Subject: Exercise bike for hotel gyms and small studios

Hello,

We equip hotel gyms and small studios, and we need an upright exercise bike for them. Guests of all ages and sizes use the rooms, mostly without staff, for up to 12 hours a day. We expect to take 3,000 a year.

Each bike has a bay of 1,350 x 700 mm and may stand 1,700 mm high, so that staff can see along the row. It may weigh 75 kg at most. One person must be able to move it across the room, and it must stand firm on uneven floors. Guests should not have to step over anything higher than 200 mm.

Riders weigh up to 160 kg and may put all of it on the saddle or on one pedal. They lean on one forearm with 450 N, push the top of the display with 150 N, and step on the ends of the base with 800 N.

The saddle must move at least 175 mm in height, in steps of 30 mm or less, and 75 mm fore and aft, without tools. Releasing the height should take no more than 50 N.

The load must be adjustable while riding, up to at least 300 W at 60 turns a minute. Riders must be able to stop their feet at any moment. There are no sockets near the bays, and bedrooms lie next door, so it must be quiet. We want cadence, load and pulse shown, and a place for a bottle. Sweat gets everywhere.

Our spares must fit: pedals with 9/16 inch x 20 threads, saddles that clamp on a 22.2 mm stem, and 12 V battery chargers (13.8 to 14.4 V) with a 5.5 x 2.1 mm plug.

The maker is a steel fabricator with assembly benches. It has no stamping press, but can order parts and tooling from outside.

Regards,
Purchasing

---

## What the riders do to it

A 160 kg rider weighs 1,570 N. I size saddle and pedals for 1,800 N, a forearm for 500 N, the display's top edge for 200 N and a foot on the base for 1,000 N.

300 W at 60 turns a minute is 300 / 6.28 = 48 N m at the crank. I size the drive for 54 N m.

## Choices that set the layout

| Question | Rejected | Why it loses here | Taken |
|---|---|---|---|
| Resistance | Fan | Power rises with the cube of speed: 300 W at 60 turns becomes 711 W at 80, so the rider can't set load and cadence separately | Eddy-current brake, with no contact |
| | Friction pad | It wears under 300 W for hours a day | |
| Flywheel's place | On the crank | Equal stored energy needs 47 times the inertia | Geared up 6.8 times |
| Transmission | Chain | Needs oil and makes noise | Ribbed belt, one stage |
| Electricity | Battery alone | The 30 W coil takes 360 Wh in 12 hours; a 12 V, 2.6 Ah battery holds 31 | Generator in the flywheel |
| Saddle height | Friction clamp | 1,740 N along the post needs 5.8 kN of clamping at a friction of 0.15 on two faces | Latch in notches |
| Frame | Brace from front post to crank | It would bar the step at about 320 mm | Low beam; step-over about 150 mm |

## A low beam on four feet

The beam is 110 x 50 x 3 mm S355 box, with a bolted stabiliser at each end. The feet stand 886 mm apart lengthwise and 504 mm across. A pedal's middle is 178 mm from the centre plane, inside the feet at 252 mm. At full height and reach the rider's weight on the saddle still acts about 70 mm ahead of the rear feet.

The battery stands in a window through the beam, its weakest section. With 1,800 N on the forward pedal, the front feet carry 1,205 N. That gives 371 N m at the window's rear end, and 371 / 9.4 cm³ = 39 MPa in bending. Twist adds to this and needs a test.

Two wheels stand 7.5 mm off the floor ahead of the front feet. They touch after about 10 degrees of forward tipping.

## From pedal to flywheel

The cranks are 170 mm long. A 260 mm pulley drives a 38 mm one, so 60 turns become 410. The 8-rib belt pulls 54 / 0.13 = 415 N. A sprung idler keeps it tight, and the whole brake slides 6 mm each way in slots to fit the belt.

The flywheel is 243 mm across, with most of its iron in the rim. Its inertia is about 0.084 kg m², which stores 77 J at 410 turns. That is about what a rider at 150 W delivers in half a turn, so the pedals run evenly. A freewheel sits between small pulley and flywheel: when the feet stop, the belt stops too.

The axle is 42CrMo4, tempered to 34 HRC. At the 20 mm journal the left pedal gives 1,800 x 0.12 = 216 N m of bending and 306 N m of torque, together about 435 MPa. The square taper beside the crank is worse, at an estimated 570 MPa against a yield of about 900.

## Brake and display without a socket

The stator gives 40 W at 400 turns. The coil takes 30 W and the displays 1.5 W. The battery keeps the electronics alive and charges from the stator or through the 5.5 x 2.1 mm socket. The coil faces the rim across 1 mm. A dial sets the load, and steel electrodes in the grips read the pulse.

## Saddle: a latch for height, a pin and a clamp for reach

An 80 x 40 x 2 mm flat oval post slides in a 100 x 50 x 2 mm tube. Nine notches at 25 mm give 200 mm, and 140 mm of post stays in the tube at the top. There the rider's weight acts about 170 mm behind the tube's mouth: 306 N m / 6.9 cm³ = 44 MPa.

The 6 mm latch bears on the 2 mm tube wall: 1,740 / 12 = 145 MPa. Its flanks lie square to its pivot, so weight doesn't push it open. Two acetal liners take the sliding.

For reach, a slider runs 88 mm along an aluminium rail and a knob clamps it. The clamp holds by friction alone: with the knob left loose, the saddle could slide under the next rider and cause a fall. So a sprung pin in the slider drops by itself into one of nine holes in the rail, 11 mm apart, and must be pulled out to move the saddle. On the rail's slope of 7 degrees, weight pushes with 1,800 x 0.122 = 219 N. I size the 4 mm steel pin for 500 N, which bends it over 2.5 mm: 1,250 / 6.3 = about 200 MPa.

## Front post and handlebar

The post leans forward at its foot and back at its top, and carries cables inside. No stock steel tube has this section, so it is an aluminium extrusion. Its 5 mm rear wall is too thin to thread for the handlebar, so an 8 mm steel nut plate lies behind it.

It stands on a 60 x 50 x 3 mm stub. With 500 N on one forearm pad, the stub's top sees 86 / 10.1 + 125 / 9.1 = 22 MPa.

## Materials and processes at 3,000 a year

| Pieces | Material | Process | What it asks of the shape |
|---|---|---|---|
| Beam, seat tube, upright, front stub | S355 | Sawn or mitred, welded, powder-coated | Stock sections, masked threads |
| Plates, brackets | S235, S355 | Laser-cut, some folded | One thickness each |
| Handlebar tubes | S235 | Bent | 64 mm radius, straights between bends |
| Front post, rail, slider | 6063-T6 | Extruded; post rolled before ageing | Screw ports in the section |
| Cranks | C45 | Forged, machined, chromed | Draft |
| Axle | 42CrMo4 | Turned, tempered, ground | Radii at shoulders |
| Flywheel | Cast iron | Sand-cast, turned | Stock on rim and bores |
| Large pulley | DC01 | Spun, grooves turned | One 3 mm wall |
| Covers, console | ABS | Moulded | 3 mm walls on the large covers, draft |
| Liners; knob and lever | Acetal; PA6-GF30 | Moulded | Cored sections |

Laser cutting and spinning avoid stamping dies. Bearings, freewheel, belt, stator, coil, battery, pedals, saddle, index plunger, feet, wheels and fasteners are bought. The screws are zinc-flake coated against sweat.

## Order of assembly

1. Weld and coat the frame; fit bearings, axle and large pulley.
2. Fit battery, controller, brake, belt and idler.
3. Bolt on the front post; close the covers and lower the sleeve.
4. Add stabilisers, cranks and pedals.
5. Slide in the liners, then the seat post with latch, lever, slider and reach pin; fit the stop screw and saddle.
6. Fit bottle holder, console and handlebar.

## Check against the brief

| Target | Verdict |
|---|---|
| 1,350 x 700 x 1,700 mm | Met: 1,203 x 599 x 1,534 |
| 75 kg | Estimated at 66 kg, to be weighed; my nominal 58 kg is missed and must be raised |
| Moved by one person; firm on uneven floors | Wheels and four screw feet; to be tested |
| Step-over 200 mm | Met: about 150 |
| 160 kg on saddle or pedal | Open: the metal sums above stay below yield, but the liners fail their estimate; frame twist and the axle's fatigue must be worked out, then all tested |
| 450 N on a forearm | Stub sized for 500 N; whole handlebar to be tested |
| 150 N on the display | Sized for 200 N; two welded 6 mm stays stiffen the bracket's fold; to be tested |
| 800 N on the base's ends | Covers ribbed down to the tube; to be tested |
| Saddle 175 mm in steps of 30; reach 75 mm; no tools | Met: 200 along the tube, or 200 x cos 15° = 193 in height, in steps of 25; 88 in steps of 11 |
| Release at 50 N | Estimated 40 N with the saddle unloaded; to be tested |
| 300 W at 60 turns, adjustable | Drive sized for 339 W; the bought coil needs a bench test |
| Feet can stop; no socket | Feet: met by the freewheel. No socket: at 60 turns the stator's 40 W exceeds the 31.5 W of coil and displays, but rectifier, controller and charging must be added to the sum; slower riding to be worked out and tested |
| Quiet | To be tested |
| Cadence, load, pulse, bottle | All provided for; the pulse reading to be tested |
| Sweat, 12 hours a day | Bearings under covers and coated steel; belt and bearing life to be calculated; to be tested |
| Pedals, saddles, chargers | Met for threads, stem and plug, as given. The lead-acid battery suits 13.8 to 14.4 V, but the controller's charging circuit is still to be designed |
| 3,000 a year, no stamping press | Press: met, as plates are laser-cut and the pulley is spun. Capacity isn't shown: hours per bike must be worked out |

Weak spots still open:

- The edge of each liner's top rib is estimated above acetal's long-term stress. The rib must be made broader.
- The belt grooves leave 0.9 mm of the large pulley's rim. Its strength must be calculated, and the wall thickened if it falls short.
- The front post must travel unbolted, as transport shaking would tire its foot. Either the foot is strengthened, or the buyer must be asked to bolt the post on at delivery.
- If a guest lets go of the reach pin between two holes and leaves the knob loose, the saddle shifts up to 11 mm before the pin drops in. Whether the pin also catches at a hard shove is to be tested. The slider needs a clamp that closes by spring, which isn't in the model yet.

design.py (build123d, millimetres) builds the pieces and their assembly, and ends with product, the parts list, where each made piece names the folder of its shop programs. Its other words: bodies: what moves as one, the first standing still; joins: how the copies of a body hold; joints: a tree, each at 0 in the pose drawn; after: joints that move first; holds_by: the pair that keeps a setting, or hand, or load; stops: copies that meet at the end of a range; loops: pins that close a linkage; couples: gears, screws, belts and cables; springs: their two ends; cables: drawn only; order: each copy with the way it comes from, and how far; show: about six seconds of the product at work; along: threaded on before the wire is fixed; seat: steadied by a rider; carries: the load of its use; yearly: how many are made in a year; spec: the ratings, loads, sizes and flows of such a product; tolerances: datums, sizes and fits that matter, by piece. Part 1 of 4:

FILE: design.py
"""Upright exercise bike with belt drive and generator-brake. x runs to the rear from the crank axis, +y is the rider's right."""

import math
from functools import cache

from build123d import *


X, Y, Z = Vector(1, 0, 0), Vector(0, 1, 0), Vector(0, 0, 1)
SIDES = (1, -1)  # right, left
UP = (Align.CENTER, Align.CENTER, Align.MIN)
CUT = Mode.SUBTRACT
WALL = 3  # moulded covers
SEAM = 0.5  # gap between covers
PLATE = 8  # tapped steel plates
WELD_PLAY = 0.4  # in a laser-cut hole for a round piece that a jig centres for welding
RIVET_NUTS = {4: (6, 9, 1, 10, 4.5), 5: (7, 10, 1, 12, 5.5), 10: (13, 19, 2, 20, 10)}  # thread: hole, head, its thickness, shank, threaded length
NUT_HEAD = RIVET_NUTS[4][2]

# Base
MID_X, STABILISER_X = -20, 443  # middle of the base, and from there to a stabiliser
STABILISER, STABILISER_Z, STABILISER_HALF = (60, 40, 2.5), 40, 275  # sections are width, height, wall
FOOT_Y, FOOT_D, FOOT_H = 252, 50, 18
WHEEL_X, WHEEL_Y, WHEEL_D, WHEEL_W, LUG_T = 66, 140, 65, 24, 4
WHEEL_SLEEVE, WHEEL_PLAY = (8.2, 12), 0.3  # the wheel turns on a sleeve that the bolt clamps between the lugs: bore, outside
END_BOLT_Y, TOP_BOLT_Y, BOLT_SLEEVE = 72, 40, (9, 14)  # the bolts pass through sleeves: bore, outside
COVER_SCREWS = [(0, -168, 61), (0, 168, 61), (73, 0, 56)]  # on rivet nuts in the tube and in its bracket
COVER_ROWS = [(0, -93, 128, 102), (255, -63, 95, 70), (298, -60, 62, 66)]  # y, inner x, outer x, top
COVER_EDGE = [(-120, -20), (-120, 10), (60, 10), (92, 52), (140, 52), (140, -20)]
COVER_RIBS, RIB_FOOT = (50, 105, 190, 235), [(-140, 40), (-31.5, 40), (-31, 60.5), (31, 60.5), (31.5, 40), (92, 52), (140, 52)]  # y; they straddle the tube and bear on it
BEAM, BEAM_Z = (110, 50, 3), 65
BEAM_TOP, BEAM_SIDE, BEAM_HALF = BEAM_Z + BEAM[1] / 2, BEAM[0] / 2, STABILISER_X - STABILISER[0] / 2 - PLATE

# Front post: x, y, corner radius of half its section
POST_SECTION = [(-58, 0, 140), (-36, 61, 14), (55, 42, 12)]
POST_BACK = 5  # wall
POST_ROOM = [(-49, 0, 100), (-39, 41.5, 4), (-19, 41.5, 7), (-19, 53, 3), (37, 42.5, 4), (37, 26, 7), (POST_SECTION[-1][0] - POST_BACK, 26, 1)]  # inside, with lugs for the ports
POST_PORTS = [(x, s * y) for x, y in ((-27, 49), (45, 34)) for s in SIDES]  # screw ports
POST_LEAN, POST_LOW, POST_R, POST_BEND, POST_HIGH = 8, 123, 1970, 19, 153
STUB, STUB_LEAN, STUB_PLATE_T = (60, 50, 3), 24, 5
POST_CABLE, POST_CABLE_D, BAR_CABLE_D, PLUG_HOLE = (0, -38), 16, 10, 20

# Drive
AXLE_Z, CRANK, CRANK_ANGLE, CRANK_Y, CRANK_T = 320, 170, 45, 86, 16  # the arms pass the shrouds by 10 or more
AXLE_D, AXLE_SEAT, AXLE_END, AXLE_COLLAR, AXLE_FLANGE, CRANK_BOSS = 20, 14, 110, 25, 34, 8
AXLE_SQUARE, TAPER, FLAT_ROOT, FLAT_R = 15, 2, 70, 5  # square taper of the cranks: across flats under the nut, degrees a side, where the flats end and their run-out
HUB_D, HUB_HALF, HUB_Y, HUB_PLATE_T, HUB_GROOVE = 55, 47, -11, 4, (44.5, 1.85)  # grooves for DIN 472 circlips 42 x 1.75
SET_COLLAR = (20, 32, 14)  # DIN 705: bore, outside, width; it spares the axle a groove
PULLEY_HUB_D, PULLEY_HUB_BORE, PULLEY_HUB_Y, KEY, KEYSEAT, KEYWAY = 80, 30, 41, (8, 7, 14), 4, 3.3  # DIN 6885 key, and its depth in shaft and hub
CRANK_BEARING, IDLER_BEARING, WHEEL_BEARING = (20, 27, 42, 12), (17, 24.4, 40, 12), (12, 17.1, 28, 8)  # 6004, 6203, 6001: bore, inner ring, outside, width
FREEWHEEL, STEADY_BEARING = (35, 47, 72, 17), (40, 44, 52, 7)  # CSK35 and 6808, between the small pulley and the flywheel
CRANK_SEAT, WHEEL_SEAT, FREEWHEEL_SEAT, STEADY_SEAT = CRANK_BEARING[2] - 0.02, WHEEL_BEARING[2] - 0.02, FREEWHEEL[2] - 0.05, STEADY_BEARING[2] + 0.02  # N7, N7, R6 (it carries the drive, in a thin iron boss), H7
JOURNAL, JOURNAL_R, PULLEY_JOURNAL = AXLE_D - 0.01, 0.6, PULLEY_HUB_BORE + 0.05  # g6, so that the axle slides through its bearings; the radius at its shoulder; s6
FREEWHEEL_JOURNAL, STEADY_JOURNAL = FREEWHEEL[0] + 0.025, STEADY_BEARING[0] + 0.01  # n6 and k5
PULLEY_D, PULLEY_W, PULLEY_T, PULLEY_Y, PULLEY_CORNER, PULLEY_BOLT_R, PULLEY_BORE = 260, 29, 3, 59, 4, 32, 45
BELT_Y, BELT_T, BELT_RIBS, BELT_PITCH, GROOVE_DEPTH = 41, 3, 8, 2.34, 2.1  # PJ section
PEDAL_THREAD, PEDAL_TILT = 14.29, 45  # 9/16-20, right-handed on the right and left-handed on the left
DISC_D, DISC_SCREW_R, DISC_T = 150, 29, 2.6
FLYWHEEL_AT, FLYWHEEL_D, SMALL_PULLEY_D = Vector(300, 0, 230), 243, 38  # ratio 6.8
FLYWHEEL_RIM, FLYWHEEL_BORE, FLYWHEEL_WEB, FREEWHEEL_Y = (-30, 20), 194, 9, -12  # along y
SMALL_PULLEY_ENDS, SMALL_PULLEY_BORE, FREEWHEEL_GROOVE = (-21, 53), 22, (33, 1.6)  # for a DIN 471 circlip 35 x 1.5
SEAT_RELIEF = 0.5  # the small pulley's left bearing stops on the shaft's shoulder, clear of its seat's floor, so that the nuts don't load the balls
SIDE_PLATE_T, SHAFT_HALF, SHAFT_WAIST, AIR_GAP = 4, 75, 15, 1
PLATE_BOLTS, COIL_BOLTS, BOSS_D, CABLE_CLIPS = [(130, 70), (345, 70)], [(272, 390), (328, 390)], 12, [(246, 230), (264, 370)]
BELT_TAKE_UP, WASHER = 6, (6.4, 12, 1.6)  # the brake slides so far each way in its slots, which is 11 of belt
IDLER_AT, IDLER_PIVOT, IDLER_TAIL, SPRING_ANCHOR = (212, 233), (160, 150), (85, 208), (85, 94)
IDLER_Y, ARM_Y, ARM_T, IDLER_SPIGOT, IDLER_SHOULDER, IDLER_BUSH = 29, 60, 5, 12, 22, (12, 14, 7, 20)  # the bush's bore, outside, length and flange
SPRING_D, SPRING_WIRE, LATCH_SPRING_L = (12, 13), (2, 1.5), 52.7  # of idler and latch
BATTERY, BATTERY_X, BATTERY_WINDOW, BATTERY_SCREW_X, BATTERY_PAD = (100, 47, 70), -205, (101, 48, 3), 62, 2  # it stands in the beam and comes out from below
BATTERY_Z = BEAM_TOP - BEAM[1] - NUT_HEAD

# Seat: along the seat tube from its top, x to the rear
SEAT_LEAN, SEAT_TUBE, SEAT_POST, UPRIGHT = 15, (100, 50, 2), (80, 40, 2), (25, 50, 2)
UPRIGHT_X, UPRIGHT_TOP, SEAT_PLATE_T = -135, -305, 6
DRAIN_X, DRAIN_D = 33, 8  # what runs down the seat tube leaves through the seat plate and the beam
POST_FOOT_Z, NOTCH_Z, NOTCH_PITCH, NOTCH, NOTCH_R, NOTCHES = -215, -355, 25, (13, 10), 1.5, 9
SEAT_TRAVEL, LINER_PEG_Z, STOP_Z = (-125, 75), -100, -20
NOTCH_LEAD = 2  # the top notch reaches so much lower, so that the latch drops in at the stop
NOTCH_PLACES = [NOTCH_Z + k * NOTCH_PITCH for k in range(NOTCHES)] + [NOTCH_Z + (NOTCHES - 1) * NOTCH_PITCH - NOTCH_LEAD]
POST_STOP_Z = STOP_Z - SEAT_TRAVEL[1] - (6 + 8.5) / 2  # an M5 screw's head comes up against the shank of an M6
LEVER_PIVOT, LEVER_TILT, LEVER_PIN, LEVER_LIFT, LEVER_HALF = (-47, 0, 145), 9, 58, 4, 25
LATCH_PIVOT, LATCH_T, LATCH_TAIL, LATCH_SPRING_Z, BUSH_D, BUSH_L = (-16, 0, -145), 6, 28, -54, 14, 35
RAIL_TILT, RAIL_HALF, RAIL_W, RAIL_H, RAIL_POST_X, POST_PLATE_T = 7, 117, 50, 26, -60, PLATE
SLIDER_W, SLIDER_H, CAP_T, STUB_X, KNOB_X = 60, 48, 3, -58, 42
PLUNGER_AT, PLUNGER_STROKE, REACH_PITCH = (10, SLIDER_W / 2, 21.5), 6, 11  # its sprung pin locks the slider to the rail, even with the knob loose
RAIL_PORT, SLIDER_PORT = (19.5, 6), (20.5, 36)
TICKS, TICK_X, TICK_PITCH, TICK_DEPTH = 21, 8, 5, 0.3
SADDLE_STUB, SADDLE_SPIGOT, SADDLE_STUB_H = 22.2, 20, 44  # for a 7/8 inch saddle clamp
SADDLE_PLAN = [(-176, 0, 0), (-174, 26, 22), (-85, 36, 40), (-35, 72, 25), (12, 134, 45), (92, 98, 60), (108, 0, 0)]  # x, y, rounding
SADDLE_WIRE = [(-108, -4), (-72, -4), (-32, -34), (22, -34), (42, -4), (75, -4)]
CLAMP_PLATE = (62, 31, PLATE)

# Body: x and z on the centre plane, x and z at the flat side, rounding along it and across it, fullness
BODY = [(-556, 340, -503, 340, 0, 90, 0.96), (-413, 340, -488, 340, 0, 22, 0.7), (-368, 133, -440, 102, 110, 22, 0.72), (-143, 158, -85, 106, 70, 90, 0.96),
        (-201, 640, -150, 640, 0, 90, 0.96), (335, 660, 185, 660, 0, 200, 0.96), (492, 450, 420, 420, 220, 200, 0.96), (512, 262, 425, 215, 10, 200, 0.96),
        (398, 35, 412, 198, 10, 200, 0.96), (300, -200, 385, 186, 10, 400, 0.85), (80, -250, 150, 86, 260, 400, 0.85), (-400, -150, -440, 86, 130, 400, 0.96),
        (-535, 240, -482, 240, 90, 90, 0.96)]
PANEL, PANEL_Y = [(-285, 560, 0), (-285, 97, 15), (262, 100, 215), (186, 560, 0)], 72  # the hollow that clears the cranks, square to their axle
FLANGE = [(346, 20, 350, 20, 0), (350, 104, 358, 96, 55), (445, 104, 440, 94, 15), (472, 84, 460, 84, 5), (472, 20, 460, 20, 0)]  # from the middle of the base
BODY_FOOT, BODY_SPLIT = 38, [(-55, 38), (-260, 209)]
TOP_SEAM = [(-230, 406), (-120, 423), (0, 472), (100, 505), (190, 524), (260, 528), (330, 526), (470, 521)]
REAR_SEAM = [(311, 540), (313, 510), (403, 408), (530, 348)]
ROOF = [(-230, 440), (65, 596), (420, 625)]
TOP_ROWS = [[(-173, 0, 395), (-170, 62, 395), (-135, 62.5, 400), (70, 70.5, 470), (352, 80, 505), (436, 77, 505), (441, 0, 505)],
            [(-179, 0, 439), (-176, 61, 439), (-135, 61.5, 450), (70, 69, 560), (300, 78, 577), (378, 75, 596), (383, 0, 597)],
            [(-159, 0, 494), (-156, 32, 494), (-130, 32, 502), (70, 39, 612), (280, 48, 630), (325, 45, 645), (330, 0, 646)]]
SHROUD_SCREWS, FRONT_SCREWS = [(-24, 55), (254, 55)], [(-337, 55), (-128, 55)]
SHROUD_PINS, FRONT_PINS = [(-155, 372), (488, 290), (446, 168)], [(-520, 250), (-270, 124)]
TOP_CLIPS, REAR_CLIP, CLIP_Y = [(-115, 406), (240, 508)], (362, 434), 45
STAND_OFFS, AXLE_HOLE = [(0, 0, -215), (UPRIGHT_X, 0, -495)], 84  # the shrouds bear on the seat tube and the upright, either side of the pulley
SOCKET_AT = Vector(309, -75, 64)

# Handlebar: corners of the right arm
BAR_D, BAR_WALL, BAR_R, GRIP_D = 32, 2, 64, 38
ARM = [Vector(-529, 173, 1480), Vector(-481, 234, 1322), Vector(-205, 262, 1206), Vector(-205, 78, 1292)]
CROSS_Y, PAD_ALONG, PULSE_ALONG, PULSE_SCREWS = 150, 182, 84, (35, 95)
BAR_HEIGHT, BAR_PLATE_T, BAR_BOLTS = -64, PLATE, [(s * 14, t * 26) for s in SIDES for t in SIDES]  # below the post's top
NUT_PLATE, NUT_PLATE_SCREW = (44, 72), (0, 26)

# Console: along the key deck from the fold, z square to the deck
FOLD, DECK_TILT, CONSOLE_SPLIT, CONSOLE_BACK = 30.5, 13, -16, -46
CONSOLE_PLAN = [(-200, 0, 140), (-182, 166, 32), (10, 180, 150), (218, 154, 45), (234, 0, 100)]
CONSOLE_SCREWS = [(x, s * y) for x, y in ((-140, 126), (180, 112)) for s in SIDES]
BRACKET_T, BRACKET_X, BRACKET_HEEL, BRACKET_STAY_T = 4, 172, 62, 6
BRACKET_SCREWS, BACK_SCREWS = [(x, s * 85) for x in (45, 150) for s in SIDES], [(100, s * 85) for s in SIDES]
DIGITS, DIGIT_SIZE, MATRIX, MATRIX_SIZE = [(-144, y) for y in (-74, 0, 74)], (20, 51), (-86, -57), (39, 77)
LAMPS = [(x + dx, y + dy) for x, y in DIGITS for dx, dy in ((-19, -25), (19, -12), (19, 12))] + [(-108 + 10 * k, 84) for k in range(5)]
PANEL_T, BOARD_T, DISPLAY_DEPTH, DISPLAY_SCREWS = 2.5, 1.6, 8.5, [(x, s * y) for x, y in ((-166, 66), (-54, 50)) for s in SIDES]
PANEL_PLAN, OVERLAY_T, LIGHT_PIPE = [(-204, 0, 900), (-189, 143, 26), (-3, 153, 2)], 0.5, (3, 9.5)
DIAL_X, KEY_BOARD_Z, KEY_SCREWS = 90, -14, [(x, s * 60) for x in (68, 116) for s in SIDES]
KEYS = [[(82, s * a), (82, s * b), (103, s * (b - 4)), (103, s * c)] for a, b, c in ((31, 64, 29), (68, 101, 64)) for s in SIDES]
CONTROLLER, CONTROLLER_Z, CONTROLLER_SCREWS = (130, 70), -480, (-36, 36)

# Plugs on the boards: x and y of the first pin, and on the controller the pitch, as no two are alike there
POWER_PITCH, SIGNAL_PITCH = 3.96, 2.5
CONTROLLER_PLUGS = {"socket": (-52, -24, SIGNAL_PITCH), "battery": (-34, -24, POWER_PITCH), "stator": (4, -24, POWER_PITCH), "coil": (31, -24, 3), "console": (-34, 24, SIGNAL_PITCH), "sensor": (28, 24, 2)}
DISPLAY_PLUGS = {"controller": (-56, -69), "keys": (-56, -40), "left grip": (-56, 32), "right grip": (-56, 61)}
KEY_PLUG, KEY_LINES = (68, -48), ["KEY1", "KEY2", "KEY3", "KEY4", "DIAL_A", "DIAL_B", "PUSH"]

# Bottle holder: x, half width, bottom, top, and how far the top stands behind the bottom
HOLDER_REAR = [(0, 68, -87, 69, 0), (62, 64, -84, 67.5, 0), (74, 54, -82, 63, 0), (165, 44, -68, 56, 22), (172, 7, -66, 55, 20)]
HOLDER_FRONT = [(0, 68, -87, 69, 0), (-58, 66, -82, 67, 0), (-69, 7, -80, 66, 0)]
HOLDER_BOSS_Y, HOLDER_CAP_D, HOLDER_SCREW_Y, HOLDER_SCREW_Z = 84, 76, 70.5, -26


def place(at, along, x_dir=None):
    return Plane(origin=at, x_dir=x_dir, z_dir=along).location


def point(frame, *xyz):
    return (frame * Pos(*xyz)).position


def way(frame, direction=Z):
    return point(frame, direction) - frame.position


def tilt(degrees):
    return Rot(0, degrees, 0)


ENDS = [Pos(MID_X, 0, 0) * Rot(0, 0, a) * Pos(STABILISER_X, 0, 0) for a in (0, 180)]  # rear, front
POST = Pos(-482, 0, 325) * tilt(-POST_LEAN)
on_arc = lambda degrees: Pos(POST_R, 0, POST_LOW) * tilt(degrees) * Pos(-POST_R, 0, 0)
POST_END = on_arc(POST_BEND) * Pos(0, 0, POST_HIGH)
STUB_AT = POST * Pos(-5, 0, -PLATE) * tilt(POST_LEAN - STUB_LEAN)
HOLDER = POST * on_arc(15.7)
CUP = HOLDER * Pos(0, 0, 68) * tilt(1.75)
BAR = POST * POST_END * Pos(POST_SECTION[-1][0] + BAR_PLATE_T + BAR_D / 2, 0, BAR_HEIGHT)
BRACKET = POST * POST_END * Pos(BRACKET_HEEL, 0, -BRACKET_T) * tilt(DECK_TILT) * Pos(-BRACKET_X, 0, BRACKET_T)
CONSOLE = BRACKET * Pos(0, 0, BRACKET_T - CONSOLE_BACK)
DISPLAY = CONSOLE * tilt(FOLD)
SEAT = Pos(179, 0, 638) * tilt(SEAT_LEAN)
LEVER = SEAT * Pos(LEVER_PIVOT) * tilt(-SEAT_LEAN - LEVER_TILT)
LATCH = SEAT * Pos(LATCH_PIVOT)
RAIL = Pos(291, 0, 839) * tilt(-RAIL_TILT)
SADDLE_CLAMP = RAIL * Pos(STUB_X + 19, 0, 78)
SADDLE = SADDLE_CLAMP * tilt(RAIL_TILT + 4) * Pos(0, 0, 44)
TOP, COLLAR = tilt(-15), Pos(162, 0, 582) * tilt(-12)  # the top cover's draw, and the roof at the seat tube
THROW = way(tilt(-CRANK_ANGLE), X)
AXLE = place((0, 0, AXLE_Z), Y, THROW)
CRANKS = [place((0, s * CRANK_Y, AXLE_Z), s * Y, s * THROW) for s in SIDES]
PEDALS = [Pos(point(crank, CRANK, 0, CRANK_T)) * tilt(PEDAL_TILT) for crank in CRANKS]
FLYWHEEL = place(FLYWHEEL_AT, Y, X)
IDLER = place((IDLER_AT[0], 0, IDLER_AT[1]), Y, X)
arm_corners = lambda side: [Vector(p.X, side * p.Y, p.Z) for p in ARM]
leg = lambda side, k: (arm_corners(side)[k + 1] - arm_corners(side)[k]).normalized()
square_to = lambda want, axis: want - axis * want.dot(axis)
PADS = [place(arm_corners(s)[1] + leg(s, 1) * PAD_ALONG, square_to(Z, leg(s, 1)), leg(s, 1)) for s in SIDES]
PULSES = [place(arm_corners(s)[2] + leg(s, 2) * PULSE_ALONG, square_to(Vector(0.6, 0, 0.85), leg(s, 2)), leg(s, 2)) for s in SIDES]
BRANCHES = [arm_corners(s)[1] + leg(s, 1) * ((BAR.position.X - ARM[1].X) / leg(s, 1).X) for s in SIDES]
AXLE_ON_SEAT = point(SEAT.inverse(), 0, 0, AXLE_Z)
SENSOR_AT = AXLE_ON_SEAT + Vector(10, 0, -55)
LINK_ENDS = point(LATCH, LATCH_TAIL, 0, 0), point(LEVER, LEVER_PIN, 0, 0)
LINK_L = (LINK_ENDS[1] - LINK_ENDS[0]).length
down_to_beam = lambda frame, lean, plate: (frame.position.Z - BEAM_TOP - plate) / math.cos(math.radians(lean))
STUB_L = down_to_beam(STUB_AT, STUB_LEAN, STUB_PLATE_T)
SEAT_TUBE_L, UPRIGHT_L = (down_to_beam(top, SEAT_LEAN, SEAT_PLATE_T) for top in (SEAT, SEAT * Pos(UPRIGHT_X, 0, UPRIGHT_TOP)))
SEAT_POST_TOP = (point(RAIL, 0, 0, -POST_PLATE_T) - SEAT.position).dot(way(RAIL)) / way(SEAT).dot(way(RAIL))

# Drilled holes: mouth, direction, diameter, depth, and the pitch if tapped
through_walls = lambda at, along, width: [(at, along, BOLT_SLEEVE[1] + 0.5, 4), (Vector(at) + along * width, -along, BOLT_SLEEVE[0], 4)]  # a sleeve passes the first wall and stands on the second
STABILISER_HOLES = ([hole for s in SIDES for hole in through_walls((30, s * END_BOLT_Y, 0), -X, STABILISER[0]) + through_walls((0, s * TOP_BOLT_Y, -20), Z, STABILISER[1])]
                    + [((0, s * FOOT_Y, -20), Z, RIVET_NUTS[10][0], 4) for s in SIDES] + [((x, y, 20), -Z, RIVET_NUTS[5][0], 4) for x, y, _ in COVER_SCREWS[:2]])
COVER_BRACKET_HOLES = [((COVER_SCREWS[2][0] - 30, 0, 10), -Z, RIVET_NUTS[5][0], 4)]
BEAM_HOLES = ([((x, s * BEAM_SIDE, z - BEAM_Z), -s * Y, d, 5) for s in SIDES for spots, d in ((SHROUD_SCREWS + FRONT_SCREWS, RIVET_NUTS[4][0]), (PLATE_BOLTS, BOSS_D + 0.2)) for x, z in spots]
              + [((BATTERY_X + s * BATTERY_SCREW_X, 0, -BEAM[1] / 2), Z, RIVET_NUTS[5][0], 5) for s in SIDES] + [((DRAIN_X, 0, s * BEAM[1] / 2), -s * Z, DRAIN_D, 5) for s in SIDES])
BOSS_HOLES = [((0, 0, s * BEAM_SIDE), -s * Z, 6, 18, 1) for s in SIDES]
END_PLATE_HOLES = [((s * END_BOLT_Y, STABILISER_Z, PLATE), -Z, 8, PLATE, 1.25) for s in SIDES]
TOP_PLATE_HOLES = [((0, s * TOP_BOLT_Y, PLATE), -Z, 8, PLATE, 1.25) for s in SIDES]
SEAT_TUBE_HOLES = [((0, 25, LINER_PEG_Z), -Y, 8.2, 50), ((-SEAT_TUBE[0] / 2, 0, STOP_Z), X, 6.6, 4)] + [((0, -25, CONTROLLER_Z + z), Y, RIVET_NUTS[4][0], 4) for z in CONTROLLER_SCREWS]

HUB_PLATE_HOLES = [((SENSOR_AT.X, SENSOR_AT.Z, HUB_PLATE_T), -Z, 8, HUB_PLATE_T, 1)]
POST_HOLES = ([((x, y, 0), Z, 8, 22, 1.25) for x, y in POST_PORTS] + [(point(POST_END, x, y, 0), -way(POST_END), 8, 22, 1.25) for x, y in POST_PORTS]
              + [(point(POST_END, 55, y, BAR_HEIGHT + z), -way(POST_END, X), d, POST_BACK + 1) for spots, d in ((BAR_BOLTS, 9), ([NUT_PLATE_SCREW], 4.5), ([(0, 0)], PLUG_HOLE)) for y, z in spots])

NUT_PLATE_HOLES = [((y, z, PLATE), -Z, 8, PLATE, 1.25) for y, z in BAR_BOLTS] + [((*NUT_PLATE_SCREW, PLATE), -Z, 4, PLATE, 0.7)]
PULLEY_HUB_HOLES = [((PULLEY_BOLT_R * x, PULLEY_BOLT_R * y, 0), -Z, 6, PULLEY_Y - PULLEY_T - PULLEY_HUB_Y, 1) for x, y in ((1, 0), (0, 1), (-1, 0), (0, -1))]
PULLEY_HOLES = [((x, y, 0), Z, 6.6, PULLEY_T) for (x, y, _), *_ in PULLEY_HUB_HOLES]
SIDE_PLATE_HOLES = [((*IDLER_PIVOT, SIDE_PLATE_T), -Z, IDLER_BUSH[1], SIDE_PLATE_T)]
DISC_HOLES = [(way(Rot(0, 0, a), X) * DISC_SCREW_R, Z, 3, 6, 0.5) for a in (60, 180, 300)]
DIAL_HOLES = [((0, 0, 4), Z, 5.9, 8.5)]  # for the encoder's knurled 6 mm shaft, which bottoms in it
SEAT_POST_HOLES = [(Vector(LATCH_PIVOT) + 20 * Y, -Y, 5.98, 40), (point(SEAT.inverse() * LEVER, LEVER_PIN, 20, 1.8), -Y, 10.5, 40), ((-SEAT_POST[0] / 2, 0, POST_STOP_Z), X, RIVET_NUTS[5][0], 4)]
POST_PLATE_HOLES = [((s * 20, 0, POST_PLATE_T), -Z, 8, POST_PLATE_T, 1.25) for s in SIDES]
BUSH_HOLES = [((0, 0, BUSH_L / 2), -Z, 6.2, BUSH_L)]
LATCH_HOLES = [((LATCH_TAIL, 0, LATCH_T), -Z, 6, LATCH_T, 1)]
LEVER_HOLES = [((x, LEVER_HALF, 0), -Y, d, 2 * LEVER_HALF) for x, d in ((0, 6.2), (LEVER_PIN, 5.9))]
port_holes = lambda y, z: [((e * RAIL_HALF, s * y, z), -e * X, 5, 14, 0.8) for e in SIDES for s in SIDES]
RAIL_HOLES = port_holes(*RAIL_PORT) + [((RAIL_POST_X + s * 20, 0, 8), -Z, 9, 8) for s in SIDES]
REACH_HOLES = [((PLUNGER_AT[0] + k * REACH_PITCH, RAIL_W / 2, PLUNGER_AT[2]), -Y, 5.2, 6) for k in range(-4, 5)]  # wide enough for the 4 mm pin to drop in at both ends of the travel
SLIDER_HOLES = port_holes(*SLIDER_PORT) + [((STUB_X, 0, SLIDER_H), -Z, SADDLE_SPIGOT, 24), ((KNOB_X, 0, SLIDER_H), -Z, 8.5, 24), (PLUNGER_AT, -Y, 8, 4.7, 1)]
CLAMP_PLATE_HOLES = [((0, 0, CLAMP_PLATE[2]), -Z, 8, CLAMP_PLATE[2], 1.25)]
BRACKET_HOLES = [((x, y, BRACKET_T), -Z, 4, BRACKET_T, 0.7) for x, y in BACK_SCREWS]
CROSS_CORNERS = [b + (Vector(BAR.position.X, s * CROSS_Y, BAR.position.Z) - b).normalized() * k for s, b in zip(SIDES, BRANCHES)
                 for k in (7, (Vector(BAR.position.X, s * CROSS_Y, BAR.position.Z) - b).length)[::s]]
CROSS_HOLES = [(b - leg(s, 1) * 30, leg(s, 1), BAR_D, 60) for s, b in zip(SIDES, BRANCHES)] + [(point(BAR, -BAR_D / 2, 0, 0), way(BAR, X), BAR_CABLE_D, 5)]


def arm_holes(side):
    pulse, branch = PULSES[side < 0], BRANCHES[side < 0]
    inward = square_to(CROSS_CORNERS[1 if side > 0 else 2] - branch, leg(side, 1)).normalized()
    return [(point(pulse, x, 0, BAR_D / 2), -way(pulse), 7, BAR_D) for x in PULSE_SCREWS] + [(branch + inward * BAR_D / 2, -inward, 14, 5)]


# ---------------------------------------------------------------- shapes that many pieces use

def rod(at, along, d, length, end_d=None):
    plane = Plane(origin=at, z_dir=along)
    return Solid.make_cone(d / 2, end_d / 2, length, plane) if end_d else Solid.make_cylinder(d / 2, length, plane)


def drill(holes):
    add([rod(Vector(at) - along * 0.5, along, d, depth + 1) for at, along, d, depth, *_ in holes], mode=CUT)


def drill_blind(holes):
    """The drill's cone lies beyond the depth; a thread stops three pitches short of it."""
    for at, along, d, depth, *pitch in holes:
        core = d - sum(pitch)
        add([place(at, along) * turned([(0, 0), (core / 2, 0), (core / 2, depth), (0, depth + 0.3 * core)]), *(rod(at, along, d, depth - 3 * p) for p in pitch)], mode=CUT)


def outline(corners):
    """A face from corners (x, y) or (x, y, radius)."""
    face = Face(Wire.make_polygon([c[:2] for c in corners]))
    for x, y, *radius in corners:
        if any(radius):
            face = face.fillet_2d(radius[0], [face.vertices().sort_by_distance((x, y, 0))[0]])
    return face if face.normal_at().Z > 0 else -face


def across(face, half=400):
    """A side outline drawn across the bike."""
    return Solid.extrude(Plane.XZ.offset(half) * face, 2 * half * Y)


def both(half):
    """The corners of a symmetric outline from those at +y."""
    return [*half, *((x, -y, *rest) for x, y, *rest in half[::-1] if y)]


def hollow_section(width, height, wall, radius=None):
    for inset, mode in ((0, Mode.ADD), (wall, CUT)):
        if radius == height / 2:
            SlotOverall(width - 2 * inset, height - 2 * inset, mode=mode)
        else:
            RectangleRounded(width - 2 * inset, height - 2 * inset, 2 * wall - inset, mode=mode)


def turned(profile):
    """A solid of revolution about z from corners (radius, z) or (radius, z, rounding)."""
    return Solid.revolve(Plane.XZ * outline(profile), 360, Axis.Z)


def bent(corners, radius):
    with BuildLine() as path:
        FilletPolyline(*corners, radius=radius)
    return path.wire()


def pipe(path, d, bore=0):
    start = Plane(origin=path @ 0, z_dir=path % 0)
    return Solid.sweep(Face(Wire.make_circle(d / 2, start), [Wire.make_circle(bore / 2, start)] if bore else []), path)


def blended(points, sizes):
    """Control points of a polygon whose corners are rounded from so far before each."""
    out = []
    for k, (p, size) in enumerate(zip(points, sizes)):
        ends = [p + (points[j] - p) * min(size / (points[j] - p).length, 0.98 * size / (size + sizes[j])) for j in (k - 1, (k + 1) % len(points)) if size]
        out += [ends[0], p, ends[1]] if size else [p]
    return out


def spans(sizes):
    """Which control points make each rounding, and the straight run after it."""
    out, k = [], 0
    for size in sizes:
        out += [(k, k + 1, k + 2), (k + 2, k + 3)] if size else [(k, k + 1)]
        k = out[-1][-1]
    return out


def skin(rows, corners, edges=(), inset=0, is_open=True):
    """A loft through rows of corners, flat at both ends. corners: the rounding of each corner; edges: that of each inner row (one size, or one a corner).
    With inset: the room inside a wall of that thickness, which runs out through the first row if is_open."""
    edges = [0, *(edges or [0] * (len(rows) - 2)), 0]
    owner = [k for k, size in enumerate(corners) for _ in range(3 if size else 1)]
    net = [blended([Vector(p) for p in row], corners) for row in rows]
    net = list(zip(*(blended(column, [e[k] if isinstance(e, list) else e for e in edges]) for k, column in zip(owner, zip(*net)))))
    n, last = len(owner), len(net) - 1
    area = lambda row: sum((row[i - 1].cross(row[i]) for i in range(n)), Vector())
    turn = math.copysign(1, sum((area(a) + area(b)).dot(sum(b, Vector()) - sum(a, Vector())) for a, b in zip(net, net[1:])))

    def moved(j, i):
        p, step = net[j][i], Vector()
        walls = [((net[j][(i + a) % n] - p).cross(net[j + b][i] - p).normalized() * (-a * b * turn), inset) for a in SIDES for b in SIDES if 0 <= j + b <= last]
        if j in (0, last):
            walls.append((area(net[j]).normalized() * (-turn if j else turn), -1 if is_open and not j else inset))
        for normal, depth in walls * 6:
            step += normal * (depth - step.dot(normal))
        return p + step

    if inset:
        net = [[moved(j, i) for i in range(n)] for j in range(last + 1)]
    sides = [Face.make_bezier_surface([[net[j][i % n] for i in span] for j in run]) for run in spans(edges)[:-1] for span in spans(corners)]
    caps = [Face(Wire([Edge.make_bezier(*(row[i % n] for i in span)) for span in spans(corners)])) for row in (net[0], net[-1])]
    solid = Solid(Shell(sides + caps))
    return solid if solid.volume > 0 else Solid(solid.wrapped.Reversed())


def shrunk(plan, inset, z):
    """The corners of a plan, moved in by inset, at height z."""
    flat = [Vector(c[0], c[1]) for c in plan]
    turn = math.copysign(1, sum(flat[k - 1].cross(p).Z for k, p in enumerate(flat)))
    normals = [Z.cross(p - flat[k - 1]).normalized() * turn for k, p in enumerate(flat)]
    return [p + (a + b) * (inset / (1 + a.dot(b))) + z * Z for p, a, b in zip(flat, normals, normals[1:] + normals[:1])]


def stack(plan, levels, edges=(), inset=0):
    """A skin over one plan of corners (x, y, rounding), at levels (inset, z)."""
    return skin([shrunk(plan, *level) for level in levels], [c[2] for c in plan], edges, inset)


def below(z):
    return Solid.make_box(4000, 4000, 2000, Plane((-2000, -2000, z - 2000)))


# ---------------------------------------------------------------- stabilisers and frame

def make_stabiliser():
    with BuildPart() as tube:
        with BuildSketch(Plane.XZ):
            hollow_section(*STABILISER)
        extrude(amount=STABILISER_HALF, both=True)
        drill(STABILISER_HOLES)
    return tube.part


COVER_BRACKET, COVER_BRACKET_L = (40, 20, 2.5), 55


def make_cover_bracket():
    with BuildPart() as tube:
        with BuildSketch(Plane.YZ):
            hollow_section(*COVER_BRACKET)
        extrude(amount=COVER_BRACKET_L)
        drill(COVER_BRACKET_HOLES)
    return tube.part


def flat_piece(corners, thickness, cut=(), drilled=()):
    """A plate with laser-cut holes (x, y, diameter) and drilled ones."""
    with BuildPart() as plate:
        with BuildSketch():
            add(outline(corners))
            for x, y, d in cut:
                with Locations((x, y)):
                    Circle(d / 2, mode=CUT)
        extrude(amount=thickness)
        if drilled:
            drill(drilled)
    return plate.part


def make_bolt_sleeve(length):
    """Welded into the stabiliser, it guides a bolt and keeps the tube from being crushed"""
    return ring(*BOLT_SLEEVE, 0, length)


def make_wheel_lug():
    return flat_piece(both([(-36, 13), (13, 13, 12)]), LUG_T, [(0, 0, 8.3)])


def make_end_plate():
    return flat_piece([(-86, 24, 5), (86, 24, 5), (86, 56, 10), (62, 66, 5), (62, 94, 5), (-62, 94, 5), (-62, 66, 5), (-86, 56, 10)], PLATE, drilled=END_PLATE_HOLES)


def make_top_plate():
    return flat_piece(both([(-30, 55), (14, 55, 8)]), PLATE, drilled=TOP_PLATE_HOLES)


def make_beam():
    with BuildPart() as tube:
        with BuildSketch(Plane.YZ.offset(MID_X)):
            hollow_section(*BEAM)
        extrude(amount=BEAM_HALF, both=True)
        drill(BEAM_HOLES)
        with BuildSketch(), Locations((BATTERY_X, 0)):
            RectangleRounded(*BATTERY_WINDOW)
        extrude(amount=BEAM[1], both=True, mode=CUT)
    return tube.part


def make_cross_boss():
    """Goes through both walls of the beam and takes the brake's bolts"""
    with BuildPart() as boss:
        Cylinder(BOSS_D / 2, BEAM[0])
        drill_blind(BOSS_HOLES)
    return boss.part


def make_stub_plate():
    """Spreads the front post's moment to the beam's side walls"""
    return flat_piece(both([(MID_X - BEAM_HALF + 2, 48), (-276, 48, 10)]), STUB_PLATE_T)


def make_seat_plate():
    """Spreads the moments of saddle and pedals to the beam's side walls"""
    return flat_piece(both([(-134, 48, 10), (98, 48, 10)]), SEAT_PLATE_T, [(DRAIN_X, 0, 36)])


def mitred(section, start, end, radius=None, holes=()):
    """A tube along z between two cuts (z, mitre)."""
    with BuildPart() as tube:
        with BuildSketch(Plane.XY.offset(start[0] - 50)):
            hollow_section(*section, radius)
        extrude(amount=end[0] - start[0] + 100)
        for (z, mitre), keep in ((start, Keep.TOP), (end, Keep.BOTTOM)):
            split(bisect_by=Plane(Pos(0, 0, z) * tilt(-mitre)), keep=keep)
        if holes:
            drill(holes)
    return tube.part


STUB_CUTS = (-STUB_L, -STUB_LEAN), (0, POST_LEAN - STUB_LEAN)
UPRIGHT_CUTS = (-UPRIGHT_L, SEAT_LEAN), (0, 0)
SEAT_TUBE_CUTS = (-SEAT_TUBE_L, SEAT_LEAN), (0, 0)
SEAT_POST_CUTS = (POST_FOOT_Z, 0), (SEAT_POST_TOP, SEAT_LEAN + RAIL_TILT)


def make_front_stub():
    return mitred(STUB, *STUB_CUTS)


def make_upright():
    return mitred(UPRIGHT, *UPRIGHT_CUTS)


def make_gusset():
    return flat_piece([(0, 0), (70, 0), (70, 6), (-18, 55), (-55 * math.tan(math.radians(STUB_LEAN)), 55)], PLATE)


def make_post_flange():
    return flat_piece(both([(-54, 0, 140), (-35, 59, 12), (54, 42, 10)]), PLATE, [(x, y, 9) for x, y in POST_PORTS] + [(*POST_CABLE, POST_CABLE_D), (-5, 0, 32)])


def make_seat_tube():
    with BuildPart() as tube:
        add(mitred(SEAT_TUBE, *SEAT_TUBE_CUTS, SEAT_TUBE[1] / 2, SEAT_TUBE_HOLES))
        with BuildSketch(Plane.ZY.offset(SEAT_TUBE[0] / 2)):  # notches for the latch
            with Locations(*[(z + NOTCH[0] / 2, 0) for z in NOTCH_PLACES]):
                RectangleRounded(*NOTCH, NOTCH_R)
        extrude(amount=-4, mode=CUT)
    return tube.part


def make_hub_plate():
    x, z = AXLE_ON_SEAT.X, AXLE_ON_SEAT.Z
    return flat_piece([(x - 50, z - 64, 5), (x + 102, z - 64, 5), (x + 102, z + 48, 5), (x - 50, z + 48, 5)], HUB_PLATE_T, [(x, z, HUB_D + WELD_PLAY)], HUB_PLATE_HOLES)


HUB_GROOVES = [s * (HUB_HALF - CRANK_BEARING[3] - HUB_GROOVE[1] / 2) for s in SIDES]


def make_hub():
    """One bore from end to end, so that both bearings lie in line; each stands on a circlip."""
    with BuildPart() as hub:
        Cylinder(HUB_D / 2, 2 * HUB_HALF)
        Hole(CRANK_SEAT / 2)
        with Locations(*[(0, 0, z) for z in HUB_GROOVES]):
            Cylinder(HUB_GROOVE[0] / 2, HUB_GROOVE[1], mode=CUT)
        add([rod((0, 0, s * HUB_HALF), -s * Z, CRANK_SEAT + 1, 1, CRANK_SEAT - 1) for s in SIDES], mode=CUT)  # lead-ins
    return hub.part


def post_section(inset=0):
    return outline([(p.X, p.Y, c[2] - inset) for p, c in zip(shrunk(both(POST_SECTION), inset, 0), both(POST_SECTION))])


def post_profile():
    """The post is an aluminium extrusion, as steel tube of this section can't be had"""
    with BuildSketch() as profile:
        add(post_section())
        add(outline(both(POST_ROOM)), mode=CUT)
        with Locations(*POST_PORTS):
            Circle(3.4, mode=CUT)
        with Locations(*[Location((-14, s * 56.4), -s * 11.8) for s in SIDES]):  # a shallow band down each side
            Rectangle(10, 2, mode=CUT)
    return profile.face()


def post_path():
    corners = [Vector(), *(on_arc(a).position for a in (0, POST_BEND / 2, POST_BEND)), POST_END.position]
    return Wire([Edge.make_line(*corners[:2]), Edge.make_three_point_arc(*corners[1:4]), Edge.make_line(*corners[3:])])


def make_front_post():
    with BuildPart() as post:
        sweep(post_profile(), post_path())
        drill(POST_HOLES)
    return post.part


# ---------------------------------------------------------------- drive

AXLE_THREAD, AXLE_RELIEF, AXLE_SHOULDER, AXLE_BLEND = (10, 1.25), (8.2, 2), CRANK_Y + AXLE_SEAT - 2, 4
HUB_LEFT, HUB_RIGHT, WEB_Y, KEY_Y = HUB_Y - HUB_HALF, HUB_Y + HUB_HALF, PULLEY_Y - PULLEY_T, (PULLEY_HUB_Y + PULLEY_Y) / 2
AXLE_STEPS = [(JOURNAL / 2, HUB_RIGHT, JOURNAL_R), (AXLE_COLLAR / 2, HUB_RIGHT), (AXLE_COLLAR / 2, HUB_RIGHT + 2), (AXLE_FLANGE / 2, HUB_RIGHT + 2), (AXLE_FLANGE / 2, PULLEY_HUB_Y),
              (PULLEY_JOURNAL / 2, PULLEY_HUB_Y), (PULLEY_JOURNAL / 2, PULLEY_Y - 1.5), (PULLEY_HUB_BORE / 2 - 0.5, PULLEY_Y), (AXLE_D / 2, PULLEY_Y, AXLE_BLEND)]
flat_at = lambda y: AXLE_SQUARE / 2 + (CRANK_Y + AXLE_SEAT - y) * math.tan(math.radians(TAPER))  # from the axis to a flat of the taper
GROOVES = [BELT_Y + (k - (BELT_RIBS - 1) / 2) * BELT_PITCH for k in range(BELT_RIBS)]
GROOVE_ROOT, GROOVE_FLANK = 0.5, GROOVE_DEPTH * math.tan(math.radians(20))

def make_axle():
    """Quenched and tempered to 34 HRC; 1800 N on a level crank gives 570 MPa where the taper leaves the crank."""
    major, neck, start = AXLE_THREAD[0] / 2, AXLE_RELIEF[0] / 2, AXLE_SHOULDER + AXLE_RELIEF[1]
    end = lambda s, r: [(x, s * z) for x, z in ((r, AXLE_SHOULDER), (neck, AXLE_SHOULDER), (neck, start), (major, start), (major, AXLE_END - 1), (major - 1, AXLE_END), (0, AXLE_END))]
    flat = lambda s: across(outline([(flat_at(AXLE_END), s * AXLE_END), (flat_at(FLAT_ROOT), s * FLAT_ROOT, FLAT_R), (AXLE_D, s * FLAT_ROOT), (AXLE_D, s * AXLE_END)]), AXLE_D)
    with BuildPart() as axle:
        add(turned(end(-1, JOURNAL / 2)[::-1] + AXLE_STEPS + end(1, AXLE_D / 2)))
        with PolarLocations(0, 4):
            add([flat(s) for s in SIDES], mode=CUT)
        add(KEY_AT * make_key(), mode=CUT)
    return axle.part


KEY_AT = place((PULLEY_HUB_BORE / 2 - KEYSEAT, 0, KEY_Y), X, Z)


def make_pulley_hub():
    """The axle's flange: keyed and pressed on, with a spigot that centres the pulley."""
    r, bore, spigot, back = PULLEY_HUB_D / 2, PULLEY_HUB_BORE / 2, PULLEY_BORE / 2 - 0.02, PULLEY_HUB_Y - WEB_Y
    with BuildPart() as hub:
        add(turned([(bore, back), (r, back), (r, 0), (spigot, 0), (spigot, PULLEY_T), (bore, PULLEY_T)]))
        Box(bore + KEYWAY, KEY[0], PULLEY_HUB_D, align=(Align.MIN, Align.CENTER, Align.CENTER), mode=CUT)
        drill(PULLEY_HUB_HOLES)
    return hub.part


def belt_grooves(r, places):
    root, top = GROOVE_ROOT / 2, GROOVE_ROOT / 2 + GROOVE_FLANK
    return [turned([(r, z - top), (r - GROOVE_DEPTH, z - root), (r - GROOVE_DEPTH, z + root), (r, z + top), (r + 1, z)]) for z in places]


def make_pulley():
    r, t = PULLEY_D / 2, PULLEY_T
    with BuildPart() as pulley:
        add(turned([(PULLEY_BORE / 2, 0), (r, 0, PULLEY_CORNER + t), (r, PULLEY_W), (r - t, PULLEY_W), (r - t, t, PULLEY_CORNER), (PULLEY_BORE / 2, t)]))
        add(belt_grooves(r, [PULLEY_Y - y for y in GROOVES]), mode=CUT)
        drill(PULLEY_HOLES)
    return pulley.part


CRANK_HUB, CRANK_RECESS, CRANK_SPOT = 24, 26, 22


@cache
def crank_forging():
    with BuildPart() as crank:
        add(turned([(0, -CRANK_BOSS), (16, -CRANK_BOSS, 2), (17, 0, 2), (37, 0), (36, 8, 3), (22, 9, 3), (19.5, CRANK_HUB, 2.5), (0, CRANK_HUB)]))
        add(stack(both([(0, 19.5, 0), (80, 13, 60), (CRANK + 16.5, 17, 16)]), [(0, 0), (2, CRANK_T + 1), (7, CRANK_T + 1.1)], [4]))
        add(stack(both([(30, 11, 6), (85, 6.5, 40), (CRANK - 22, 8, 6)]), [(0, CRANK_T + 2), (4, CRANK_T - 2)]), mode=CUT)  # flute
    return crank.part


def make_crank():
    with BuildPart() as crank:
        add(crank_forging())
        with BuildSketch(Plane.XY.offset(-CRANK_BOSS)):  # the nut draws it up the axle's taper
            Rectangle(*[2 * flat_at(CRANK_Y - CRANK_BOSS)] * 2)
        extrude(amount=CRANK_BOSS + CRANK_HUB, taper=TAPER, mode=CUT)
        add([rod((0, 0, AXLE_SEAT), Z, CRANK_RECESS, CRANK_HUB), rod((CRANK, 0, CRANK_T), Z, CRANK_SPOT, 5), rod((CRANK, 0, 0), Z, PEDAL_THREAD, CRANK_T)], mode=CUT)
        drill_blind(DISC_HOLES)
    return crank.part


DISC_PROFILE = [(20.5, -DISC_T), (44.5, -DISC_T), (46.5, -5), (DISC_D / 2, -11), (DISC_D / 2 - 0.04, -8.5, 1), (48, -2.7), (46.5, -0.3, 1), (41, -0.3), (40.5, -1), (39, -1), (38.5, 0), (20.5, 0)]


def make_crank_disc():
    with BuildPart() as disc:
        add(turned(DISC_PROFILE))
        add([rod(at, -Z, 3.4, DISC_T) for at, *_ in DISC_HOLES], mode=CUT)
    return disc.part


FLYWHEEL_BOSS = [(42, FREEWHEEL_Y), (43, FLYWHEEL_WEB, 4)]  # as cast
FLYWHEEL_CUP = [(FLYWHEEL_BORE / 2 - 5, FLYWHEEL_WEB, 4), (FLYWHEEL_BORE / 2 - 4, 0)]
FREEWHEEL_END = FREEWHEEL_Y + FREEWHEEL[3]


def make_flywheel():
    r, (left, right) = FLYWHEEL_D / 2, FLYWHEEL_RIM
    bore = [(STEADY_SEAT / 2 + 1, right), (STEADY_SEAT / 2, right - 1), (STEADY_SEAT / 2, FREEWHEEL_END), (FREEWHEEL_SEAT / 2, FREEWHEEL_END), (FREEWHEEL_SEAT / 2, FREEWHEEL_Y)]
    cup = [*FLYWHEEL_CUP, (FLYWHEEL_BORE / 2, 0), (FLYWHEEL_BORE / 2, left)]
    with BuildPart() as wheel:
        add(turned(bore + FLYWHEEL_BOSS + cup + [(r - 1, left), (r, left + 1), (r, right - 1), (r - 1, right)]))
    return wheel.part


SMALL_PULLEY_STEPS = [(FREEWHEEL[0] / 2 - 0.5, SMALL_PULLEY_ENDS[0]), (FREEWHEEL_JOURNAL / 2, SMALL_PULLEY_ENDS[0] + 1.5), (FREEWHEEL_JOURNAL / 2, FREEWHEEL_END), (STEADY_JOURNAL / 2 - 0.5, FREEWHEEL_END),
                      (STEADY_JOURNAL / 2, FREEWHEEL_END + 1.5), (STEADY_JOURNAL / 2, FLYWHEEL_RIM[1]), (STEADY_BEARING[1] / 2, FLYWHEEL_RIM[1]), (STEADY_BEARING[1] / 2, FLYWHEEL_RIM[1] + 3)]


def make_small_pulley():
    """It runs on the fixed shaft and carries the flywheel on a freewheel, so belt, pulley and magnet stop with the cranks."""
    r, (start, end), flange = SMALL_PULLEY_D / 2, SMALL_PULLEY_ENDS, SMALL_PULLEY_STEPS[-1][1]
    with BuildPart() as pulley:
        add(turned([(0, start), *SMALL_PULLEY_STEPS, (r, flange), (r, end), (0, end)]))
        for mouth, relief in ((place((0, 0, end), Z), 0), (place((0, 0, start), -Z), SEAT_RELIEF)):
            with Locations(mouth):
                CounterBoreHole(SMALL_PULLEY_BORE / 2, WHEEL_SEAT / 2, WHEEL_BEARING[3] + relief)
        add([*belt_grooves(r, GROOVES), ring(FREEWHEEL_GROOVE[0], SMALL_PULLEY_D, FREEWHEEL_Y - FREEWHEEL_GROOVE[1], FREEWHEEL_Y)], mode=CUT)
    return pulley.part


def make_flywheel_shaft():
    r, (start, end) = WHEEL_BEARING[0] / 2, SMALL_PULLEY_ENDS
    half = lambda s, z: [(SHAFT_WAIST / 2, z - s * WHEEL_BEARING[3]), (r, z - s * WHEEL_BEARING[3]), (r, s * (SHAFT_HALF - 1.2)), (r - 1.2, s * SHAFT_HALF), (0, s * SHAFT_HALF)]  # M12 ends
    with BuildPart() as shaft:
        add(turned(half(-1, start)[::-1] + half(1, end)))
    return shaft.part


IDLER_SWING = 10  # back from the belt, to the side plate's edge


def make_side_plate():
    stop = Vector(*IDLER_PIVOT) + (Vector(*IDLER_AT) - Vector(*IDLER_PIVOT)).rotate(Axis.Z, -IDLER_SWING) + X * IDLER_SHOULDER / 2
    corners = [(75, 50, 4), (238, 50, 3), (238, 68, 6), (270, 68, 6), (270, 50, 3), (362, 50, 4), (362, 250, 30), (342, 403, 10), (258, 403, 10), (stop.X, 260, 30),
               (stop.X, 166, 10), (146, 166, 12), (120, 100, 10), (75, 100, 4)]
    cut = [(x, z, 6.6) for x, z in COIL_BOLTS] + [(FLYWHEEL_AT.X, FLYWHEEL_AT.Z, 12.3), (SPRING_ANCHOR[0], SPRING_ANCHOR[1] - 1, 5), (FLYWHEEL_AT.X, 140, 90), (FLYWHEEL_AT.X, 308, 72), (204, 108, 70)]
    with BuildPart() as plate:
        add(flat_piece(corners, SIDE_PLATE_T, cut, SIDE_PLATE_HOLES))
        with BuildSketch(), Locations(*PLATE_BOLTS):
            SlotCenterToCenter(2 * BELT_TAKE_UP, 6.6)
        extrude(amount=SIDE_PLATE_T, mode=CUT)
    return plate.part


def make_idler_arm():
    (px, pz), (ix, iz), (tx, tz) = IDLER_PIVOT, IDLER_AT, IDLER_TAIL
    corners = [(tx - 9, tz - 8, 5), (tx + 12, tz - 8, 20), (px, pz - 26, 16), (ix + 22, iz - 2, 12), (ix - 4, iz + 20, 12), (px - 2, pz + 26, 15), (tx + 12, tz + 12, 10), (tx - 9, tz + 12, 5)]
    return flat_piece(corners, ARM_T, [(px, pz, PIVOT_D + WELD_PLAY), (ix, iz, IDLER_SPIGOT + WELD_PLAY), (tx, tz - 1, 5)])


PIVOT_D, PIVOT_END, PIVOT_GROOVE, PIVOT_CLIP = IDLER_BUSH[0] - 0.04, -ARM_Y - 4, (11.5, 1.1), -ARM_Y - 0.2  # f7; for a DIN 471 circlip 12 x 1


def make_idler_shaft():
    """Welded into the arm; it runs in a bush in each side plate, which keeps the idler square to the belt."""
    r, top = PIVOT_D / 2, ARM_Y + ARM_T
    with BuildPart() as shaft:
        add(turned([(0, PIVOT_END), (r - 0.5, PIVOT_END), (r, PIVOT_END + 1), (r, top), (0, top)]))
        add(ring(PIVOT_GROOVE[0], 20, PIVOT_CLIP - PIVOT_GROOVE[1], PIVOT_CLIP), mode=CUT)
    return shaft.part


IDLER_GROOVE = (16.2, 1.1)  # for a DIN 471 circlip 17 x 1
IDLER_SEAT = IDLER_BEARING[0] + 0.01  # k6
IDLER_PROFILE = [(7.7, IDLER_Y - 4), (IDLER_SEAT / 2, IDLER_Y - 3.2), (IDLER_SEAT / 2, IDLER_Y + 2 * IDLER_BEARING[3]), (IDLER_SHOULDER / 2, IDLER_Y + 2 * IDLER_BEARING[3]),
                 (IDLER_SHOULDER / 2, ARM_Y), (IDLER_SPIGOT / 2, ARM_Y), (IDLER_SPIGOT / 2, ARM_Y + ARM_T)]


def make_idler_stub():
    with BuildPart() as stub:
        add(turned([(0, IDLER_PROFILE[0][1]), *IDLER_PROFILE, (0, IDLER_PROFILE[-1][1])]))
        add(ring(IDLER_GROOVE[0], 20, IDLER_Y - IDLER_GROOVE[1], IDLER_Y), mode=CUT)
    return stub.part


IDLER_SPRING = Vector(SPRING_ANCHOR[0], BEAM_SIDE + SIDE_PLATE_T / 2, SPRING_ANCHOR[1] - 0.2), Vector(IDLER_TAIL[0], ARM_Y + ARM_T / 2, IDLER_TAIL[1] - 1.4)
IDLER_SPRING_L, IDLER_SPRING_WAY = (IDLER_SPRING[1] - IDLER_SPRING[0]).length, (IDLER_SPRING[1] - IDLER_SPRING[0]).normalized()


def make_idler_spring():
    d, wire = SPRING_D[0], SPRING_WIRE[0]
    r = (d - wire) / 2
    with BuildPart() as spring:
        add(ring(d - 2 * wire, d, 2 * r - wire / 2, IDLER_SPRING_L - 2 * r + wire / 2))
        hook = Solid.revolve(Face(Wire.make_circle(wire / 2, Plane((r, 0, r)))), 235, Axis((0, 0, r), Y))
        add([hook, hook.mirror(Plane.XY.offset(IDLER_SPRING_L / 2))])
        Cylinder(d, IDLER_SPRING_L, align=UP, mode=Mode.INTERSECT)  # its length counts to the middle of the wire
    return spring.part


STRAP_T, STRAP_X, STRAP_LIP, STRAP_HALF = 2, BATTERY_WINDOW[1] / 2 + 2, BATTERY_Z + BATTERY[2] + BATTERY_PAD - BEAM_TOP, 20


def make_battery_strap():
    """A hoop on the beam; the plate below presses the battery up against its pad."""
    x, t = STRAP_X, STRAP_T
    side = [(x, -STRAP_LIP), (x + t, -STRAP_LIP), (x + t, t, 2 * t), (-x - t, t, 2 * t), (-x - t, -STRAP_LIP), (-x, -STRAP_LIP), (-x, 0, t), (x, 0, t)]
    with BuildPart() as strap:
        add(across(outline(side), STRAP_HALF))
    return strap.part


def make_battery_plate():
    return flat_piece(both([(s * (BATTERY_SCREW_X + 10), 24, 5) for s in SIDES]), STRAP_T, [(s * BATTERY_SCREW_X, 0, 5.5) for s in SIDES])


# ---------------------------------------------------------------- seat

LINER_FOOT, LINER_GAP, LINER_PLAY = POST_FOOT_Z + SEAT_TRAVEL[0], 5.5, 0.3  # latch and stop run in the gap between the liners


def oval(width, height, z0, z1):
    with BuildPart() as bar:
        with BuildSketch(Plane.XY.offset(z0)):
            SlotOverall(width, height)
        extrude(amount=z1 - z0)
    return bar.part
